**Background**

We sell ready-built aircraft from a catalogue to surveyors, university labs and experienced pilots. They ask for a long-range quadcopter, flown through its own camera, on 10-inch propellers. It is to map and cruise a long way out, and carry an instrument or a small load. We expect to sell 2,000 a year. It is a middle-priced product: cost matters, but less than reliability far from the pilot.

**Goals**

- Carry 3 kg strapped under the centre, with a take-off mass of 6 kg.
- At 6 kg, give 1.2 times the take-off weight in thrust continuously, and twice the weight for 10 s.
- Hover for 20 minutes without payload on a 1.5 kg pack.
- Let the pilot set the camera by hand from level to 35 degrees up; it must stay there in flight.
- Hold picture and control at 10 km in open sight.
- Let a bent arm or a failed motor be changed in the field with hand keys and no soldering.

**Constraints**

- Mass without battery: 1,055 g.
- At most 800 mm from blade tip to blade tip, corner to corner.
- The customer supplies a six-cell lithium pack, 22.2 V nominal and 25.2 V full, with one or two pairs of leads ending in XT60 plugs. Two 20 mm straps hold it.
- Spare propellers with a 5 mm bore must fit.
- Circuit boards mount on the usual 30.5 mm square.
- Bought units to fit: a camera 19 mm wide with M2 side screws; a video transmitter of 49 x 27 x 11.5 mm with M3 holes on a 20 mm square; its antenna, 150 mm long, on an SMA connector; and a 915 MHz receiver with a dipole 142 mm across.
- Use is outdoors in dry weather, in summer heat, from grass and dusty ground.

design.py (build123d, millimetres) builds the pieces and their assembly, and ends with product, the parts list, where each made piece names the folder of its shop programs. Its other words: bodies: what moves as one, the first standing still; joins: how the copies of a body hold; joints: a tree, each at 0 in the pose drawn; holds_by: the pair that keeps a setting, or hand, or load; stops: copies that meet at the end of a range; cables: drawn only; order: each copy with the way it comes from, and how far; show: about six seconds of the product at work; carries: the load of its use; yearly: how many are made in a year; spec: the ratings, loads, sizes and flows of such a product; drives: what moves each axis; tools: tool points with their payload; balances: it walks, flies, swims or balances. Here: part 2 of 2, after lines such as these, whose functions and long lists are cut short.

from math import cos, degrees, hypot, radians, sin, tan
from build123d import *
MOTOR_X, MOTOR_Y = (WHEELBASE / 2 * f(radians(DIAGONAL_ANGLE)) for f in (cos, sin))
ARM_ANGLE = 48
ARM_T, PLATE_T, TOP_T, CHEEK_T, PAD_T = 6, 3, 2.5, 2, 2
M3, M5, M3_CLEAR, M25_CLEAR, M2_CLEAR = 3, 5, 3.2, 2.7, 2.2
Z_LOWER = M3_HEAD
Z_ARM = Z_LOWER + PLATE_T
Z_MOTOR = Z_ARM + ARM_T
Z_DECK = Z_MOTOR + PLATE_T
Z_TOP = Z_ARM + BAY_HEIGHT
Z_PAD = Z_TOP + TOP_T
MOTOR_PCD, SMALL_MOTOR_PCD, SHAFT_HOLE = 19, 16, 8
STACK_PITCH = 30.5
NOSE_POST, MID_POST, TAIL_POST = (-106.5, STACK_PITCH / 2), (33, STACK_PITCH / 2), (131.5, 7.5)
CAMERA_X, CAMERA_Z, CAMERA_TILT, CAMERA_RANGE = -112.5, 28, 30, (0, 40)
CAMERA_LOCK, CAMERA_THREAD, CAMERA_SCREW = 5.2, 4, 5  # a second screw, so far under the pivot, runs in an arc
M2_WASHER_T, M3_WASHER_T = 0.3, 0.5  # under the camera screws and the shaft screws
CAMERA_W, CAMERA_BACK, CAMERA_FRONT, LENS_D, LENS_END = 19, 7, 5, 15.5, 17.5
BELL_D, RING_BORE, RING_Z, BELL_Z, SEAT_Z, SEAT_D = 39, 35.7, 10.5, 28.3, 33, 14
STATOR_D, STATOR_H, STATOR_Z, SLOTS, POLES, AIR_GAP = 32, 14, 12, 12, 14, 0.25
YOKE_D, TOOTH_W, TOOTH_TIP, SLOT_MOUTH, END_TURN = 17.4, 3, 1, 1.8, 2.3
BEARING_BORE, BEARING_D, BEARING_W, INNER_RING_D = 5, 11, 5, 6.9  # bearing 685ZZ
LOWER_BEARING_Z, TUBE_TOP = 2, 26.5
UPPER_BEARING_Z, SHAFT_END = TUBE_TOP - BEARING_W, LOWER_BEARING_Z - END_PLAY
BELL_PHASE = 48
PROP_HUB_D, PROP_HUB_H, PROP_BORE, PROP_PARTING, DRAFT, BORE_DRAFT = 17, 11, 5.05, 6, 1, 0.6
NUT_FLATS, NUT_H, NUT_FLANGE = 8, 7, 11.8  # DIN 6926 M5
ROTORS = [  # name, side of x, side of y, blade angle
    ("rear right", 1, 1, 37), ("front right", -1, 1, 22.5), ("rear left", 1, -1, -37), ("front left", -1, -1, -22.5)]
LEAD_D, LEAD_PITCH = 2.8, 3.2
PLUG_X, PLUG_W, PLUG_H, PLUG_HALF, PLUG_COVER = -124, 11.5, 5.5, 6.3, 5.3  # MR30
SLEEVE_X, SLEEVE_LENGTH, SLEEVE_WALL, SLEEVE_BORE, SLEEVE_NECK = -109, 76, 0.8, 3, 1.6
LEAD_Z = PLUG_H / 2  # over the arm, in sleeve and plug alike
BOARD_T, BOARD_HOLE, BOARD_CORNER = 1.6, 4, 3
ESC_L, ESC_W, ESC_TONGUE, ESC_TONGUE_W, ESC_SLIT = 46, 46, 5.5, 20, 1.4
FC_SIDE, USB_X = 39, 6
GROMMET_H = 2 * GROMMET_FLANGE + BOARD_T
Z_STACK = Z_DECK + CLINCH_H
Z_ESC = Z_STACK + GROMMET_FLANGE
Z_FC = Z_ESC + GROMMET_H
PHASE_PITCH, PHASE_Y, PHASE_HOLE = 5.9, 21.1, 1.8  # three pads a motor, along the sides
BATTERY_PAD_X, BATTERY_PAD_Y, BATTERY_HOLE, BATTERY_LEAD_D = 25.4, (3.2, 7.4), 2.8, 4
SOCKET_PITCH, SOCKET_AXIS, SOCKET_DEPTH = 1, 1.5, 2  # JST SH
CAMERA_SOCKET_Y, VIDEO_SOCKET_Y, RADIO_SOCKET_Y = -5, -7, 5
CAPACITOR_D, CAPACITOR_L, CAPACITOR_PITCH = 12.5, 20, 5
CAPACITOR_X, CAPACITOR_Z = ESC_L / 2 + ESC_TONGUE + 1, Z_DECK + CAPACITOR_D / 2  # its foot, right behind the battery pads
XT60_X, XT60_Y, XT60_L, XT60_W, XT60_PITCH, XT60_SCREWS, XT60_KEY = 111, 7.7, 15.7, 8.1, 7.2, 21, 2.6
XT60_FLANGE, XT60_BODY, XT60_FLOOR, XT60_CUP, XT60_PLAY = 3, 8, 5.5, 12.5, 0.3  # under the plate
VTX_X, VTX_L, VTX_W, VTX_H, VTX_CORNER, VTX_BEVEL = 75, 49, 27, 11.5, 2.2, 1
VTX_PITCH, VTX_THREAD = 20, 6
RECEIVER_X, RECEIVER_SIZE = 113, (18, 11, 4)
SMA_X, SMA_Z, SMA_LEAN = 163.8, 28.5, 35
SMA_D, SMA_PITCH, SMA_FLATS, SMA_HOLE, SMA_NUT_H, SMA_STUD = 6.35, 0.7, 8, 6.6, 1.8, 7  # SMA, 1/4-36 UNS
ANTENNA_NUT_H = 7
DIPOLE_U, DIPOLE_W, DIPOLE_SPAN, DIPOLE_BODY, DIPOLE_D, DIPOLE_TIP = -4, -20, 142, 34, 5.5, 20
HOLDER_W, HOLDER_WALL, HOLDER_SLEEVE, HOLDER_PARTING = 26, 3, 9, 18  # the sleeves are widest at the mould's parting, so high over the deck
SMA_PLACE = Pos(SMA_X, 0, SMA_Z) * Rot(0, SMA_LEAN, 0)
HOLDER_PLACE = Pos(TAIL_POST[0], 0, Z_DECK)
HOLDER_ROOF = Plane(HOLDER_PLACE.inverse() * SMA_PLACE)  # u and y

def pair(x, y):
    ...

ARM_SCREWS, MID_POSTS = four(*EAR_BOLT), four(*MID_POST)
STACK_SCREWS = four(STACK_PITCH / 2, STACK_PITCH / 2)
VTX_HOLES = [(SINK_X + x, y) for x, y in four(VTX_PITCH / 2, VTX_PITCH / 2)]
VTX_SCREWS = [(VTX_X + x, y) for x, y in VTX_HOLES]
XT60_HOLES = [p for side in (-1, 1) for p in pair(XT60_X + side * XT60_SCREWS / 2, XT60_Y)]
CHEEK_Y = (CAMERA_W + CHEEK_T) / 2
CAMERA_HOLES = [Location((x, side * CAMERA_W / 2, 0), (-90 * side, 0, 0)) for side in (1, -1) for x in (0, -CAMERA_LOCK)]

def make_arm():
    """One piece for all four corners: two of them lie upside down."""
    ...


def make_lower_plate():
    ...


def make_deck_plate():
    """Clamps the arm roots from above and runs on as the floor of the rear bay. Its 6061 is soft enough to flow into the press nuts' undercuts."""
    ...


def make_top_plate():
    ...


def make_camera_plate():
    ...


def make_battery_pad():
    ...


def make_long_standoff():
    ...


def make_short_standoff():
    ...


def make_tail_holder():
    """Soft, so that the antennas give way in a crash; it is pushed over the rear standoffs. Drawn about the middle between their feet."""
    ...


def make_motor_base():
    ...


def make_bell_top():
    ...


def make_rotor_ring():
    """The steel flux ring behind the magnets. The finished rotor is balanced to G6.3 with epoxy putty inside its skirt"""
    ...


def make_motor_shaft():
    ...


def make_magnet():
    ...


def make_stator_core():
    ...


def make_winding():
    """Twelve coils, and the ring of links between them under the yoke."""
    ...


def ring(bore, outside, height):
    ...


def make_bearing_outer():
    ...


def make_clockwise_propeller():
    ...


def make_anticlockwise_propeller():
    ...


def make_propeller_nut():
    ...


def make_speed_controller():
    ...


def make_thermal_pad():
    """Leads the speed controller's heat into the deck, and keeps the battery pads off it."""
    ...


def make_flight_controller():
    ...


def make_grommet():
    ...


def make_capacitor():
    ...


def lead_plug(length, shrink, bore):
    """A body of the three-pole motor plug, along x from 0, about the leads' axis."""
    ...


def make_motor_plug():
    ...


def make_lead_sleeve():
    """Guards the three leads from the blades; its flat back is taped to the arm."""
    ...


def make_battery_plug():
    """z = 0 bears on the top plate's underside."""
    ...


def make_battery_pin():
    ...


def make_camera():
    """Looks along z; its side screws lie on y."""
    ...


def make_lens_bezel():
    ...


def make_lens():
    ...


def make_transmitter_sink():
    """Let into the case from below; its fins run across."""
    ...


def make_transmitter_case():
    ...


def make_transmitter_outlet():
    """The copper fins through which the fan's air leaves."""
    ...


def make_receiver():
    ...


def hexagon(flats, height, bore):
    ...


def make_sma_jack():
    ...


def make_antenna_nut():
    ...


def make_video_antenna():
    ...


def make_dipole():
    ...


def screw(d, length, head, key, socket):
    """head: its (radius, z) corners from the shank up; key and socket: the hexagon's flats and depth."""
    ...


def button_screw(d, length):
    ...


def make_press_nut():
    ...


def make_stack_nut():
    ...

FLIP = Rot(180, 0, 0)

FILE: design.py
MOTORS = [Location((sx * MOTOR_X, sy * MOTOR_Y, Z_MOTOR), sy * (90 - sx * (90 - ARM_ANGLE))) for _, sx, sy, _ in ROTORS]  # x points out along the arm
BELLS = [Location(m.position, BELL_PHASE) for m in MOTORS]
PROPS = [Location(m.position + Vector(0, 0, SEAT_Z), rotor[3]) for m, rotor in zip(MOTORS, ROTORS)]
CAMERA = Pos(CAMERA_X, 0, CAMERA_Z) * Rot(0, CAMERA_TILT - 90, 0)
PLUGS = [m * Pos(PLUG_X, 0, LEAD_Z) for m in MOTORS]
DIPOLE = SMA_PLACE * Pos(DIPOLE_U, 0, DIPOLE_W)
POSTS = [*MID_POSTS, *pair(*TAIL_POST)]

if __name__ == "__main__":
    arm, cheek, long_post, short_post = make_arm(), make_camera_plate(), make_long_standoff(), make_short_standoff()
    base, bell, rotor_ring, shaft, magnet = make_motor_base(), make_bell_top(), make_rotor_ring(), make_motor_shaft(), make_magnet()
    core, winding, outer_ring, inner_ring = make_stator_core(), make_winding(), make_bearing_outer(), ring(BEARING_BORE, INNER_RING_D, BEARING_W)
    clockwise, anticlockwise, prop_nut, washer = make_clockwise_propeller(), make_anticlockwise_propeller(), make_propeller_nut(), ring(M3_CLEAR, 7, M3_WASHER_T)
    m3x6, m3x8, m3x10, m3x14, m3x18, m3x35 = (button_screw(3, length) for length in (6, 8, 10, 14, 18, 35))
    plug_screw = button_screw(2.5, 6)
    camera_screw, camera_washer = screw(2, CAMERA_SCREW, [(1, 0), (1.9, 0), (1.9, 1.8), (1.75, 2)], 1.5, 1.1), ring(M2_CLEAR, 5, M2_WASHER_T)
    press_nut, stack_nut, grommet, xt60, xt60_pin = make_press_nut(), make_stack_nut(), make_grommet(), make_battery_plug(), make_battery_pin()
    motor_plug, plug_cover, sleeve = make_motor_plug(), lead_plug(PLUG_COVER, 0.4, LEAD_D + 0.2), make_lead_sleeve()
    assembly = Compound(children=[
        Pos(0, 0, Z_LOWER) * make_lower_plate(),  # Lower plate-1
        Pos(0, 0, Z_MOTOR) * make_deck_plate(),  # Deck plate-1
        Pos(0, 0, Z_TOP) * make_top_plate(),  # Top plate-1
        Pos(0, 0, Z_PAD) * make_battery_pad(),  # Battery pad-1
        *[m * Pos(0, 0, -ARM_T / 2) * Rot(90 - 90 * sx * sy, 0, 0) * arm for m, (_, sx, sy, _) in zip(MOTORS, ROTORS)],  # Arm
        *[Pos(x, y, Z_DECK) * press_nut for x, y in ARM_SCREWS + STACK_SCREWS],  # Press nut
        *[Pos(x, y, Z_LOWER) * FLIP * m3x14 for x, y in ARM_SCREWS],  # Arm screw
        *[Pos(x, y, Z_ARM) * long_post for x, y in pair(*NOSE_POST)],  # Long standoff
        *[Pos(x, y, Z_DECK) * short_post for x, y in POSTS],  # Short standoff
        *[Pos(x, y, Z_LOWER) * FLIP * m3x18 for x, y in MID_POSTS],  # Root screw
        *[Pos(x, y, z) * FLIP * m3x8 for post, z in ((NOSE_POST, Z_LOWER), (TAIL_POST, Z_MOTOR)) for x, y in pair(*post)],  # Plate screw
        *[Pos(x, y, Z_PAD) * m3x8 for x, y in pair(*NOSE_POST) + POSTS],  # Plate screw
        *[Pos(CAMERA_X, side * CHEEK_Y, CAMERA_Z) * Rot(90, 0, 0) * cheek for side in (1, -1)],  # Camera plate
        CAMERA * make_camera(),  # Camera-1
        CAMERA * make_lens_bezel(),  # Lens bezel-1
        CAMERA * make_lens(),  # Lens-1
        *[CAMERA * hole * Pos(0, 0, CHEEK_T) * camera_washer for hole in CAMERA_HOLES],  # Camera washer
        *[CAMERA * hole * Pos(0, 0, CHEEK_T + M2_WASHER_T) * camera_screw for hole in CAMERA_HOLES],  # Camera screw
        *[m * base for m in MOTORS],  # Motor base
        *[m * core for m in MOTORS],  # Stator core
        *[m * winding for m in MOTORS],  # Winding
        *[m * Pos(0, 0, z) * outer_ring for m in MOTORS for z in (LOWER_BEARING_Z, UPPER_BEARING_Z)],  # Bearing outer ring
        *[m * Pos(0, 0, z) * inner_ring for m in MOTORS for z in (LOWER_BEARING_Z, UPPER_BEARING_Z)],  # Bearing inner ring
        *[m * shaft for m in BELLS],  # Motor shaft
        *[m * bell for m in BELLS],  # Bell top
        *[m * rotor_ring for m in BELLS],  # Rotor ring
        *[m * Rot(0, 0, k * 360 / POLES) * magnet for m in BELLS for k in range(POLES)],  # Magnet
        *[m * Pos(0, 0, SHAFT_END - M3_WASHER_T) * washer for m in BELLS],  # Shaft washer
        *[m * Pos(0, 0, SHAFT_END - M3_WASHER_T) * FLIP * m3x6 for m in BELLS],  # Shaft screw
        *[m * Rot(0, 0, 45 + 90 * k) * Pos(MOTOR_PCD / 2, 0, -ARM_T) * FLIP * m3x10 for m in MOTORS for k in range(4)],  # Motor screw
        *[p * clockwise for p in PROPS[1:3]],  # Clockwise propeller
        *[p * anticlockwise for p in PROPS[::3]],  # Anticlockwise propeller
        *[p * Pos(0, 0, PROP_HUB_H) * prop_nut for p in PROPS],  # Propeller nut
        *[p * Pos(-PLUG_HALF, 0) * motor_plug for p in PLUGS],  # Motor plug
        *[p * Rot(0, 0, turn) * Pos(PLUG_HALF, 0) * plug_cover for p in PLUGS for turn in (0, 180)],  # Plug cover
        *[m * Pos(SLEEVE_X, 0, LEAD_Z) * sleeve for m in MOTORS],  # Lead sleeve
        *[Pos(x, y, Z_LOWER) * FLIP * m3x35 for x, y in STACK_SCREWS],  # Stack screw
        Pos(0, 0, Z_DECK) * make_thermal_pad(),  # Thermal pad-1
        *[Pos(x, y, Z_STACK + level * GROMMET_H) * grommet for level in (0, 1) for x, y in STACK_SCREWS],  # Grommet
        Pos(0, 0, Z_ESC) * make_speed_controller(),  # Speed controller-1
        Pos(0, 0, Z_FC) * make_flight_controller(),  # Flight controller-1
        *[Pos(x, y, Z_STACK + 2 * GROMMET_H) * stack_nut for x, y in STACK_SCREWS],  # Stack nut
        Pos(CAPACITOR_X + CAPACITOR_L, 0, CAPACITOR_Z) * Rot(0, -90, 0) * make_capacitor(),  # Capacitor-1
        *[Pos(x, y, Z_TOP) * xt60 for x, y in pair(XT60_X, XT60_Y)],  # Battery plug
        *[Pos(x + side * XT60_PITCH / 2, y, Z_TOP) * xt60_pin for x, y in pair(XT60_X, XT60_Y) for side in (-1, 1)],  # Battery pin
        *[Pos(x, y, Z_PAD) * plug_screw for x, y in XT60_HOLES],  # Plug screw
        Pos(VTX_X, 0, Z_DECK) * make_transmitter_sink(),  # Transmitter heat sink-1
        Pos(VTX_X, 0, Z_DECK) * make_transmitter_case(),  # Video transmitter-1
        Pos(VTX_X, 0, Z_DECK) * make_transmitter_outlet(),  # Transmitter outlet-1
        *[Pos(x, y, Z_MOTOR) * FLIP * m3x8 for x, y in VTX_SCREWS],  # Transmitter screw
        Pos(RECEIVER_X, 0, Z_DECK) * make_receiver(),  # Receiver-1
        HOLDER_PLACE * make_tail_holder(),  # Tail holder-1
        SMA_PLACE * make_sma_jack(),  # Antenna jack-1
        SMA_PLACE * hexagon(SMA_FLATS, SMA_NUT_H, SMA_D),  # Jack nut-1
        SMA_PLACE * Pos(0, 0, SMA_NUT_H + 0.2) * make_antenna_nut(),  # Antenna nut-1
        SMA_PLACE * Pos(0, 0, SMA_NUT_H + 0.2 + ANTENNA_NUT_H) * make_video_antenna(),  # Video antenna-1
        DIPOLE * Rot(90, 0, 0) * make_dipole(),  # Receiver antenna-1
    ])


def copies(name, first, last=None):
    return [f"{name}-{k}" for k in range(first, (last or first) + 1)]


def of_motor(name, k, each=1):
    return copies(name, (k - 1) * each + 1, k * each)


def tapped(d, pitch, start, end, male=False):
    return {"male": male, "d": d, "pitch": pitch, "from": list(start), "to": list(end)}


def made(folder, material, finish, **more):
    return {"folder": folder, "material": material, "finish": finish, **more}


def bought(name, material, finish, grams, **more):
    return {"bought": name, "material": material, "finish": finish, "grams": grams, **more}


def put(names, way, travel=40):
    return {"put": names, "from": [round(v, 4) for v in way], "travel": travel}


def at(place, point, way, body="frame"):
    """A cable's point and direction, given in the coordinates of a place."""
    spot = (place * Pos(*point)).position
    return [body, [round(v, 2) for v in spot], [round(v, 3) for v in ((place * Pos(*point) * Pos(*way)).position - spot).normalized()]]


def cable(d, colour, *through):
    return {"d": d, "finish": f"{colour} rubber", "through": [p if isinstance(p, list) else at(Pos(), *p) for p in through]}


def motor_leads(motor, sx, sy):
    """Three phases from the winding through the sleeve to the plug, then in an arch well over the ear's screw, and down under the speed controller's pads."""
    inward, z = (-1, 0, 0), Z_ESC - LEAD_D / 2
    for k in range(3):
        y = (k - 1) * LEAD_PITCH * sx * sy
        yield cable(LEAD_D, "black", at(motor, (-10, y, STATOR_Z - END_TURN - LEAD_D / 2), inward), at(motor, (SLEEVE_X + SLEEVE_LENGTH + 1, y, LEAD_Z), inward),
                    at(motor, (PLUG_X + PLUG_HALF, y, LEAD_Z), inward))
        yield cable(LEAD_D, "black", at(motor, (PLUG_X - PLUG_HALF, y, LEAD_Z), inward), at(motor, (PLUG_X - 14, y, LEAD_Z), inward), at(motor, (PLUG_X - 32, y, 8.2), (-1, 0, 0.2)),
                    at(motor, (PLUG_X - 45, y, 9.4), inward), ((sx * (22 - 3 * k), sy * (26 + 2.2 * k), z + 0.2), (-sx, -0.6 * sy, -0.1)),
                    ((sx * (2.5 - k) * PHASE_PITCH, sy * PHASE_Y, z), (-0.8 * sx, -0.6 * sy, 0)))


def battery_leads():
    """Both plugs feed the speed controller side by side: plus on the left, minus on the right."""
    plus, minus, cup, ahead = XT60_X - XT60_PITCH / 2, XT60_X + XT60_PITCH / 2, Z_TOP - XT60_CUP + 1.5, (-1, 0, 0)
    near, far = BATTERY_PAD_Y
    pad = lambda y: ((BATTERY_PAD_X, y, Z_ESC + BOARD_T + 1), (-0.2, 0, -1))
    run = lambda y, z, pad_y: [((VTX_X, y, z), ahead), ((VTX_X - 14, y, z), ahead), ((CAPACITOR_X + 11, 1.05 * pad_y, 33.5), (-1, 0.02 * (pad_y - y), -0.1)), pad(pad_y)]
    return [
        cable(BATTERY_LEAD_D, "#f07818", ((plus, -XT60_Y - 1.5, cup), (-0.8, -0.45, -0.35)), ((98, -13.5, 27.5), (-1, -0.25, 0.15)), ((86, -14, 32.5), (-0.88, 0.05, 0.45)), *run(-12, 35.5, -far)),
        cable(BATTERY_LEAD_D, "#f07818", ((plus - 1.5, XT60_Y - 1, cup), (-0.8, -0.45, 0.4)), ((93, -0.6, 33.6), (-0.85, -0.5, 0.2)), *run(-7.5, 35.5, -near)),
        cable(BATTERY_LEAD_D, "black", ((minus, -XT60_Y + 1.5, cup - 1), (-0.7, 0.7, -0.1)), ((101, 0.3, 27.3), (-1, 0.25, 0.03)), ((87, 4, 30.5), (-0.85, 0.15, 0.5)), *run(4.5, 36, near)),
        cable(BATTERY_LEAD_D, "black", ((minus, XT60_Y + 1.5, cup), (-0.65, 0.76, 0)), ((102, 14, cup + 0.5), (-1, -0.1, 0.1)), *run(9, 32, far))]


def signal_leads():
    ahead, aft, edge, bight = (-1, 0, 0), (1, 0, 0), FC_SIDE / 2 - SOCKET_DEPTH, -ESC_L / 2 - 1
    low, middle, high = Z_ESC - SOCKET_AXIS, Z_FC - SOCKET_AXIS, Z_FC + BOARD_T + SOCKET_AXIS
    ways = lambda count, centre: [centre + (k - (count - 1) / 2) * SOCKET_PITCH for k in range(count)]
    for y, colour in zip(ways(8, 0), ["black", "red", *["white"] * 6]):  # harness between the boards
        yield cable(0.9, colour, ((SOCKET_DEPTH - ESC_L / 2, y, low), ahead), ((bight, y, low), ahead), ((bight - GROMMET_H / 2, y, (low + middle) / 2), (0, 0, 1)),
                    ((bight, y, middle), aft), ((-edge, y, middle), aft))
    for k, (y, colour) in enumerate(zip(ways(3, CAMERA_SOCKET_Y), ["#20c868", "#f06030", "black"])):  # camera
        yield cable(1, colour, at(CAMERA, (0, 1.4 * k - 7, -CAMERA_BACK), (0, 0, -1), "camera"), ((-73, 0.6 * k - 9.5, 16.2 + 1.5 * k), (1, -0.03, 0)),
                    ((-40, 0.6 * k - 9, 22.3 + 1.5 * k), (1, 0.06, 0.3)), ((-edge - 3, y, high), (1, 0.05, 0.1)), ((-edge, y, high), aft))
    for k, (y, colour) in enumerate(zip(ways(4, VIDEO_SOCKET_Y), ["#f06030", "black", "black", "black"])):  # video transmitter
        yield cable(0.9, colour, ((edge, y, high), aft), ((20, y, high), aft), ((27.5, -11.2, 26.5 + 1.2 * k), (1, -0.25, 0)), ((36, -11.8, 26.5 + 1.2 * k), (1, -0.15, 0)),
                    ((VTX_X - VTX_L / 2, k - 11, Z_DECK + 8.5), (1, 0, -0.2)))
    for k, (y, colour) in enumerate(zip(ways(4, RADIO_SOCKET_Y), ["red", "black", "yellow", "white"])):  # receiver
        beside = VTX_W / 2 + 1, Z_DECK + 4.5 - k
        yield cable(0.9, colour, ((edge, y, high), aft), ((20, y, high), aft), ((27.5, 11, 30.5 - 1.2 * k), (1, 0.3, 0)), ((36, 12, 29 - 1.2 * k), (1, 0.25, -0.35)),
                    ((VTX_X - 22, *beside), (1, 0.03, -0.15)), ((VTX_X + 23, *beside), aft),
                    ((RECEIVER_X + 2 - 1.5 * k, RECEIVER_SIZE[1] / 2, Z_DECK + 2), (0.3, -1, 0)))
    for side, colour in ((-1, "red"), (1, "black")):  # the capacitor's own legs, cut short, on top of the inner battery pads
        y = side * CAPACITOR_PITCH / 2
        yield cable(0.6, colour, ((CAPACITOR_X, y, CAPACITOR_Z), ahead), ((BATTERY_PAD_X + BATTERY_LEAD_D / 2, y, Z_ESC + BOARD_T + 0.3), ahead))
    yield cable(1.8, "#8a5a3a", at(SMA_PLACE, (0, 0, -HOLDER_WALL - 5), (0, 0, -1)), at(SMA_PLACE, (-7, 0, -14), ahead), ((TAIL_POST[0], 0, Z_DECK + HOLDER_PARTING + 1.5), (-1, 0, 0.2)),
                ((120, 0, 28), (-0.6, -0.1, -0.8)), ((110, -6.5, 20.5), (-0.85, -0.5, -0.15)), ((VTX_X + VTX_L / 2, -9.5, Z_DECK + 6), ahead))  # SMA pigtail
    yield cable(1.2, "black", ((RECEIVER_X + RECEIVER_SIZE[0] / 2, 0, Z_DECK + 2.5), aft), ((TAIL_POST[0] + 5, 0, Z_DECK + 2.5), aft), at(DIPOLE, (-2.2, 0, -1.6), (0.8, 0, 0.6)))  # dipole


ABOVE, BELOW, LEFT, RIGHT = (0, 0, 1), (0, 0, -1), (0, -1, 0), (0, 1, 0)
ALONG_ANTENNA = (sin(radians(SMA_LEAN)), 0, cos(radians(SMA_LEAN)))
CLIP_WAY = tuple(HOLDER_ROOF.x_dir)
PROPELLERS = ["Anticlockwise propeller-1", "Clockwise propeller-1", "Clockwise propeller-2", "Anticlockwise propeller-2"]
NAMES = [f"{rotor[0]} rotor" for rotor in ROTORS]
BLACK_ALLOY = "#232325 anodised"
FRAME_ALLOY = "aluminium 6061-T6", "#2b2b2d anodised"
STATOR = "wound stator 3214 for a brushless outrunner motor, 12 slots, 900 KV, 25 V 72 A"
CAMERA_UNIT = "FPV camera 19 mm, 1500 TVL, M12 lens, 5 V 1 W"
TRANSMITTER = "video transmitter 5.8 GHz 3 W with heat sink and fan, 7 to 36 V"
MOTOR_PLUG, BATTERY_PLUG = "MR30 three-pole keyed motor connector, 30 A, mated pair", "XT60 panel plug, 60 A, keyed"
VIDEO_ANTENNA, PIGTAIL = "5.8 GHz circularly polarised antenna, SMA, 150 mm", "SMA bulkhead jack with nut and RG178 pigtail"


def motor_steps(k):
    one = lambda name, each=1: of_motor(name, k, each)
    bearings = list(zip(one("Bearing outer ring", 2), one("Bearing inner ring", 2)))
    return [
        {"group": f"rotor {k}", "steps": [{"put": one("Bell top")}, put(one("Motor shaft"), BELOW), put(one("Rotor ring"), BELOW),
                                          *(put([magnet], BELOW, 25) for magnet in one("Magnet", POLES))]},
        {"group": f"motor {k}", "steps": [
            {"put": one("Motor base")}, put(list(bearings[0]), BELOW, 15), put(list(bearings[1]), ABOVE, 15), put(one("Stator core") + one("Winding"), ABOVE),
            put([f"@rotor {k}"], ABOVE), put(one("Shaft washer"), BELOW, 10), put(one("Shaft screw"), BELOW, 15)]}]


def spin(turns):
    return {name: 360 * turns * sx * sy for name, (_, sx, sy, _) in zip(NAMES, ROTORS)}


product = {
    "name": "10-inch long-range FPV quadcopter",
    "yearly": 2000,
    "pieces": {
        "Lower plate": made("lower_plate", *FRAME_ALLOY),
        "Deck plate": made("deck_plate", *FRAME_ALLOY),
        "Top plate": made("top_plate", "phenolic laminate", "#2b2b2d plastic"),
        "Arm": made("arm", "aluminium 7075-T6", BLACK_ALLOY),
        "Camera plate": made("camera_plate", *FRAME_ALLOY),
        "Battery pad": made("battery_pad", "rubber", "#1c1c1c rubber"),
        "Thermal pad": made("thermal_pad", "silicone", "#2a2a2c rubber"),  # the soft, ceramic-filled and insulating grade of 3 W/mK
        "Long standoff": made("long_standoff", "aluminium 6061-T6", BLACK_ALLOY),
        "Short standoff": made("short_standoff", "aluminium 6061-T6", BLACK_ALLOY),
        "Tail holder": made("tail_holder", "TPU", "#3a3a3c plastic"),  # Shore 95 A
        "Lead sleeve": made("lead_sleeve", "PVC", "#1a1a1a plastic"),
        "Motor base": made("motor_base", "aluminium 7075-T6", BLACK_ALLOY),
        "Bell top": made("bell_top", "aluminium 7075-T6", BLACK_ALLOY),
        "Rotor ring": made("rotor_ring", "mild steel S235", "#232325 paint"),
        "Motor shaft": made("motor_shaft", "stainless steel 420", "stainless steel"),
        "Clockwise propeller": made("clockwise_propeller", "PA6-GF30", "#4a4a4c plastic"),
        "Anticlockwise propeller": made("anticlockwise_propeller", "PA6-GF30", "#4a4a4c plastic"),
        "Speed controller": made("speed_controller", "FR4", "black plastic"),
        "Flight controller": made("flight_controller", "FR4", "black plastic"),
        "Stator core": bought(STATOR, "laminated silicon steel", "#3f6b3a paint", 42),
        "Winding": bought(STATOR, "enamelled copper", "#7a3c20 paint", 21),
        "Magnet": bought("arc magnet N52H 14 x 5.8 x 1.6, nickel plated", "neodymium", "nickel", 1),
        "Bearing outer ring": {"bought": "BEARING 685"},
        "Bearing inner ring": {"bought": "BEARING 685"},
        "Shaft washer": {"bought": "ISO7089 M3"},
        "Shaft screw": {"bought": "ISO7380 M3x6"},
        "Motor screw": {"bought": "ISO7380 M3x10"},
        "Arm screw": {"bought": "ISO7380 M3x14"},
        "Root screw": {"bought": "ISO7380 M3x18"},
        "Plate screw": {"bought": "ISO7380 M3x8", "finish": "nickel"},
        "Stack screw": {"bought": "ISO7380 M3x35", "finish": "blackened steel"},
        "Transmitter screw": {"bought": "ISO7380 M3x8"},
        "Plug screw": {"bought": "ISO7380 M2.5x6", "finish": "nickel"},
        "Camera screw": bought("socket cap screw M2 x 5, ISO 4762, with a nylon thread lock patch", "steel, class 12.9", "blackened steel", 0.27,
                               threads=[tapped(2, 0.4, (0, 0, 0), (0, 0, -CAMERA_SCREW), True)]),
        "Camera washer": {"bought": "ISO7089 M2", "finish": "blackened steel"},
        "Press nut": {"bought": "CLINCH M3"},
        "Stack nut": {"bought": "ISO10511 M3", "finish": "blackened steel"},
        "Propeller nut": bought("flanged nylon-insert lock nut M5, DIN 6926", "steel, class 8", "chrome", 2.2, threads=[tapped(5, 0.8, (0, 0, 0), (0, 0, NUT_H))]),
        "Grommet": bought("silicone damping grommet M3 for a 4 mm hole", "silicone", "black rubber", 0.2),
        "Motor plug": bought(MOTOR_PLUG, "nylon, gilt brass", "#f2cf62 plastic", 1.3),
        "Plug cover": bought(MOTOR_PLUG, "nylon", "#77777b plastic", 0.3),
        "Battery plug": bought(BATTERY_PLUG, "nylon with brass inserts", "black plastic", 2.5,
                               threads=[tapped(2.5, 0.45, (x, 0, 0), (x, 0, -XT60_FLANGE)) for x in (-XT60_SCREWS / 2, XT60_SCREWS / 2)]),
        "Battery pin": bought(BATTERY_PLUG, "brass", "gold", 1.3),
        "Capacitor": bought("electrolytic capacitor 1000 uF 35 V, low ESR, 12.5 x 20", "aluminium", "black plastic", 3.8),
        "Camera": bought(CAMERA_UNIT, "aluminium", "#1e1e20 paint", 7,
                         threads=[tapped(2, 0.4, hole.position, (hole * Pos(0, 0, -CAMERA_THREAD)).position) for hole in CAMERA_HOLES]),
        "Lens bezel": bought(CAMERA_UNIT, "aluminium", "aluminium", 1),
        "Lens": bought(CAMERA_UNIT, "glass", "#e3bfe0 plastic", 1),
        "Transmitter heat sink": bought(TRANSMITTER, "aluminium", "aluminium", 9, threads=[tapped(3, 0.5, (x, y, 0), (x, y, VTX_THREAD)) for x, y in VTX_HOLES]),
        "Video transmitter": bought(TRANSMITTER, "aluminium, glass-epoxy", "#3c3d40 paint", 12),
        "Transmitter outlet": bought(TRANSMITTER, "copper", "copper", 1.6),
        "Receiver": bought("radio control receiver 915 MHz, sleeved, 5 V 0.5 W", "glass-epoxy", "black plastic", 1.5),
        "Receiver antenna": bought("915 MHz T dipole antenna, wire moulded in TPE, with U.FL lead", "TPE", "#2a2a2c plastic", 4),
        "Antenna jack": bought(PIGTAIL, "brass", "gold", 3.5, threads=[tapped(SMA_D, SMA_PITCH, (0, 0, -HOLDER_WALL), (0, 0, SMA_STUD), True)]),
        "Jack nut": bought("SMA panel nut 1/4-36", "brass", "gold", 0.4, threads=[tapped(SMA_D, SMA_PITCH, (0, 0, 0), (0, 0, SMA_NUT_H))]),
        "Antenna nut": bought(VIDEO_ANTENNA, "brass", "gold", 2, threads=[tapped(SMA_D, SMA_PITCH, (0, 0, 0), (0, 0, SMA_STUD - SMA_NUT_H - 0.2))]),
        "Video antenna": bought(VIDEO_ANTENNA, "coaxial cable, ABS cap", "#38383a plastic", 9),
    },
    "bodies": {
        "frame": ["Lower plate-1"],
        "camera": ["Camera-1", "Lens bezel-1", "Lens-1", *copies("Camera washer", 1, 4), *copies("Camera screw", 1, 4)],
        **{name: [*(f"{piece}-{k}" for piece in ("Bell top", "Motor shaft", "Rotor ring", "Shaft washer", "Shaft screw", "Propeller nut")), PROPELLERS[k - 1],
                  *of_motor("Magnet", k, POLES), *of_motor("Bearing inner ring", k, 2)] for k, name in enumerate(NAMES, 1)},
    },
    "joins": [
        *([nut, "Deck plate-1", "press"] for nut in copies("Press nut", 1, 8)),
        ["Battery pad-1", "Top plate-1", "glue"],  # it comes self-adhesive
        ["Receiver antenna-1", "Tail holder-1", "snap"],
        ["Lens-1", "Camera-1", "glue"], ["Lens bezel-1", "Camera-1", "glue"],  # the lens comes screwed into its camera
        ["Receiver-1", "Deck plate-1", "glue"], ["Capacitor-1", "Deck plate-1", "glue"],  # double-sided foam tape, which peels off
        *(join for k in range(1, 5) for join in [
            [f"Lead sleeve-{k}", f"Arm-{k}", "glue"], [f"Motor plug-{k}", f"Arm-{k}", "glue"],  # double-sided tape
            [f"Stator core-{k}", f"Motor base-{k}", "glue"], [f"Rotor ring-{k}", f"Bell top-{k}", "glue"],
            *([magnet, f"Rotor ring-{k}", "glue"] for magnet in of_motor("Magnet", k, POLES)),
            [f"Motor shaft-{k}", f"Bell top-{k}", "press"],  # up to its collar, with retaining compound
            *([outer, f"Motor base-{k}", "press"] for outer in of_motor("Bearing outer ring", k, 2)),
            # The screws that a rotor shakes have thread lock, which a key undoes
            [f"Shaft screw-{k}", f"Motor shaft-{k}", "glue"], *([name, f"Motor base-{k}", "glue"] for name in of_motor("Motor screw", k, 4)),
            [f"Arm screw-{k}", f"Press nut-{k}", "glue"], [f"Root screw-{k}", f"Short standoff-{k}", "glue"]]),
    ],
    "joints": [
        *({"name": name, "type": "hinge", "on": "frame", "moves": name, "at": list(m.position + Vector(0, 0, TUBE_TOP - BEARING_W / 2)), "axis": [0, 0, 1]} for name, m in zip(NAMES, MOTORS)),
        {"name": "camera tilt", "type": "hinge", "on": "frame", "moves": "camera", "at": [CAMERA_X, 0, CAMERA_Z], "axis": [0, 1, 0],
         "range": [end - CAMERA_TILT for end in CAMERA_RANGE], "holds_by": ["Camera-1", "Camera plate-1"]},
    ],
    "stops": [{"joint": "camera tilt", "at": end - CAMERA_TILT, "between": ["Camera screw-2", "Camera plate-1"]} for end in CAMERA_RANGE],
    # 900 KV gives 0.0106 N m an ampere. Rated: 34 A, which is 28 A rms in each pin of the 30 A motor plug and about 50 W in the winding; a hover at 6 kg takes 0.26 N m.
    # Peak: the motor's 72 A, which the bridges pass for 10 s; full thrust, at 14,400 rpm, takes 68 A
    "drives": [{"joint": name, "by": [f"Stator core-{k}", f"Rotor ring-{k}"], "rated": 0.36, "peak": 0.77, "speed": 14400 * 6} for k, name in enumerate(NAMES, 1)],
    "tools": [{"on": "Lower plate-1", "at": [0, 0, Z_LOWER], "payload_kg": 3}],  # strapped under the centre
    "balances": True,  # it flies
    "carries": [{"on": ["Battery pad-1"], "newtons": 14.2}],  # a pack of 1,445 g; it and its two 20 mm straps, which pass under the top plate at its waists, are put on for a flight
    # Rails. Battery: 6S pack (not supplied) with two pairs of leads, 22.2 V, 25.2 V full, through two XT60 plugs in parallel and four 12 AWG leads to the
    #   speed controller, with the capacitor across its pads; about 55 A in a hover at 6 kg. Each motor: its own bridge of 40 V, 0.85 milliohm transistors there,
    #   10 V 0.1 A and 3.3 V on the speed controller: gate drivers and their processors. Eight-way harness: battery at 0.7 A, ground, current, telemetry, four throttles.
    #   On the flight controller: battery, 0.6 A, to the video transmitter and its fan (four wires); 5 V 1 A to camera (three wires) and receiver (four wires);
    #   9 V 1 A to the spare socket for digital video; 3.3 V to processor, gyroscope, barometer and log memory.
    "cables": [*(lead for m, (_, sx, sy, _) in zip(MOTORS, ROTORS) for lead in motor_leads(m, sx, sy)), *battery_leads(), *signal_leads()],

    "order": [
        *(step for k in range(1, 5) for step in motor_steps(k)),
        {"group": "deck", "steps": [
            {"put": ["Deck plate-1"]}, put(copies("Press nut", 1, 8), ABOVE, 10), put(copies("Short standoff", 5, 6), ABOVE), put(copies("Plate screw", 3, 4), BELOW, 15)]},
        {"group": "speed controller", "steps": [{"put": ["Speed controller-1"]}, put(copies("Grommet", 1, 4), ABOVE, 10)]},
        {"group": "flight controller", "steps": [{"put": ["Flight controller-1"]}, put(copies("Grommet", 5, 8), ABOVE, 10)]},
        {"group": "nose", "steps": [
            {"put": ["Camera-1", "Lens bezel-1", "Lens-1"]}, put(["Camera plate-1"], RIGHT), put(["Camera plate-2"], LEFT),
            *(put([f"{name}-{k}"], way) for k, way in enumerate((RIGHT, RIGHT, LEFT, LEFT), 1) for name in ("Camera washer", "Camera screw"))]},
        {"group": "tail", "steps": [
            {"put": ["Tail holder-1"]}, put(["Antenna jack-1"], [-v for v in ALONG_ANTENNA]), put(["Jack nut-1"], ALONG_ANTENNA), put(["Receiver antenna-1"], CLIP_WAY)]},
        {"group": "lid", "steps": [
            {"put": ["Top plate-1"]}, *(put([f"Battery plug-{k}", *of_motor("Battery pin", k, 2)], BELOW) for k in (1, 2)),
            put(copies("Plug screw", 1, 4), ABOVE, 15), put(["Battery pad-1"], ABOVE, 10)]},
        # The stack screws, half a turn loose, hang the lower plate under the deck; each arm slides in between the two until its notch seats, and they are tightened last
        {"put": ["Lower plate-1"]}, put(["@deck"], ABOVE), put(copies("Stack screw", 1, 4), BELOW),
        *(put([arm], (sx * cos(radians(ARM_ANGLE)), sy * sin(radians(ARM_ANGLE)), 0), 70) for arm, (_, sx, sy, _) in zip(copies("Arm", 1, 4), ROTORS)),
        put(copies("Arm screw", 1, 4), BELOW, 20), put(copies("Short standoff", 1, 4), ABOVE), put(copies("Root screw", 1, 4), BELOW, 20),
        put(copies("Long standoff", 1, 2), ABOVE), put(copies("Plate screw", 1, 2), BELOW, 15),
        *(put([f"@motor {k}"], ABOVE) for k in range(1, 5)), put(copies("Motor screw", 1, 16), BELOW, 15),
        put(copies("Lead sleeve", 1, 4), ABOVE, 10),
        *(put(of_motor("Motor plug", k) + of_motor("Plug cover", k, 2), ABOVE, 10) for k in range(1, 5)),
        put(["Thermal pad-1"], ABOVE), put(["@speed controller"], ABOVE), put(["Capacitor-1"], ABOVE), put(["@flight controller"], ABOVE), put(copies("Stack nut", 1, 4), ABOVE, 15),
        put(["Transmitter heat sink-1", "Video transmitter-1", "Transmitter outlet-1"], ABOVE), put(copies("Transmitter screw", 1, 4), BELOW, 15), put(["Receiver-1"], ABOVE),
        put(["@nose"], ABOVE, 50), put(["@tail"], ABOVE), put(["@lid"], ABOVE), put(copies("Plate screw", 5, 12), ABOVE, 15),
        put(["Antenna nut-1", "Video antenna-1"], ALONG_ANTENNA),
        put(PROPELLERS, ABOVE), put(copies("Propeller nut", 1, 4), ABOVE, 15),
    ],
    "show": [
        {"move": {"camera tilt": -CAMERA_TILT}, "seconds": 0.8},
        {"move": {"camera tilt": 0}, "seconds": 0.7},
        {"move": spin(1), "seconds": 1.5},
        {"move": spin(8), "seconds": 3, "steady": True},
    ],
    "spec": {"grams": 1055, "volts": 22.2,
             "loads": [*({"on": f"Motor base-{k}", "newtons": 40, "way": list(ABOVE)} for k in range(1, 5)),  # full thrust
                       {"on": "Battery pad-1", "newtons": 90, "way": list(BELOW)}],  # the pack at full thrust without payload
             "mates": [["Speed controller-1", f"holes {STACK_PITCH}"], ["Flight controller-1", f"holes {STACK_PITCH}"], ["Motor base-1", f"PCD {MOTOR_PCD}"]]},
}
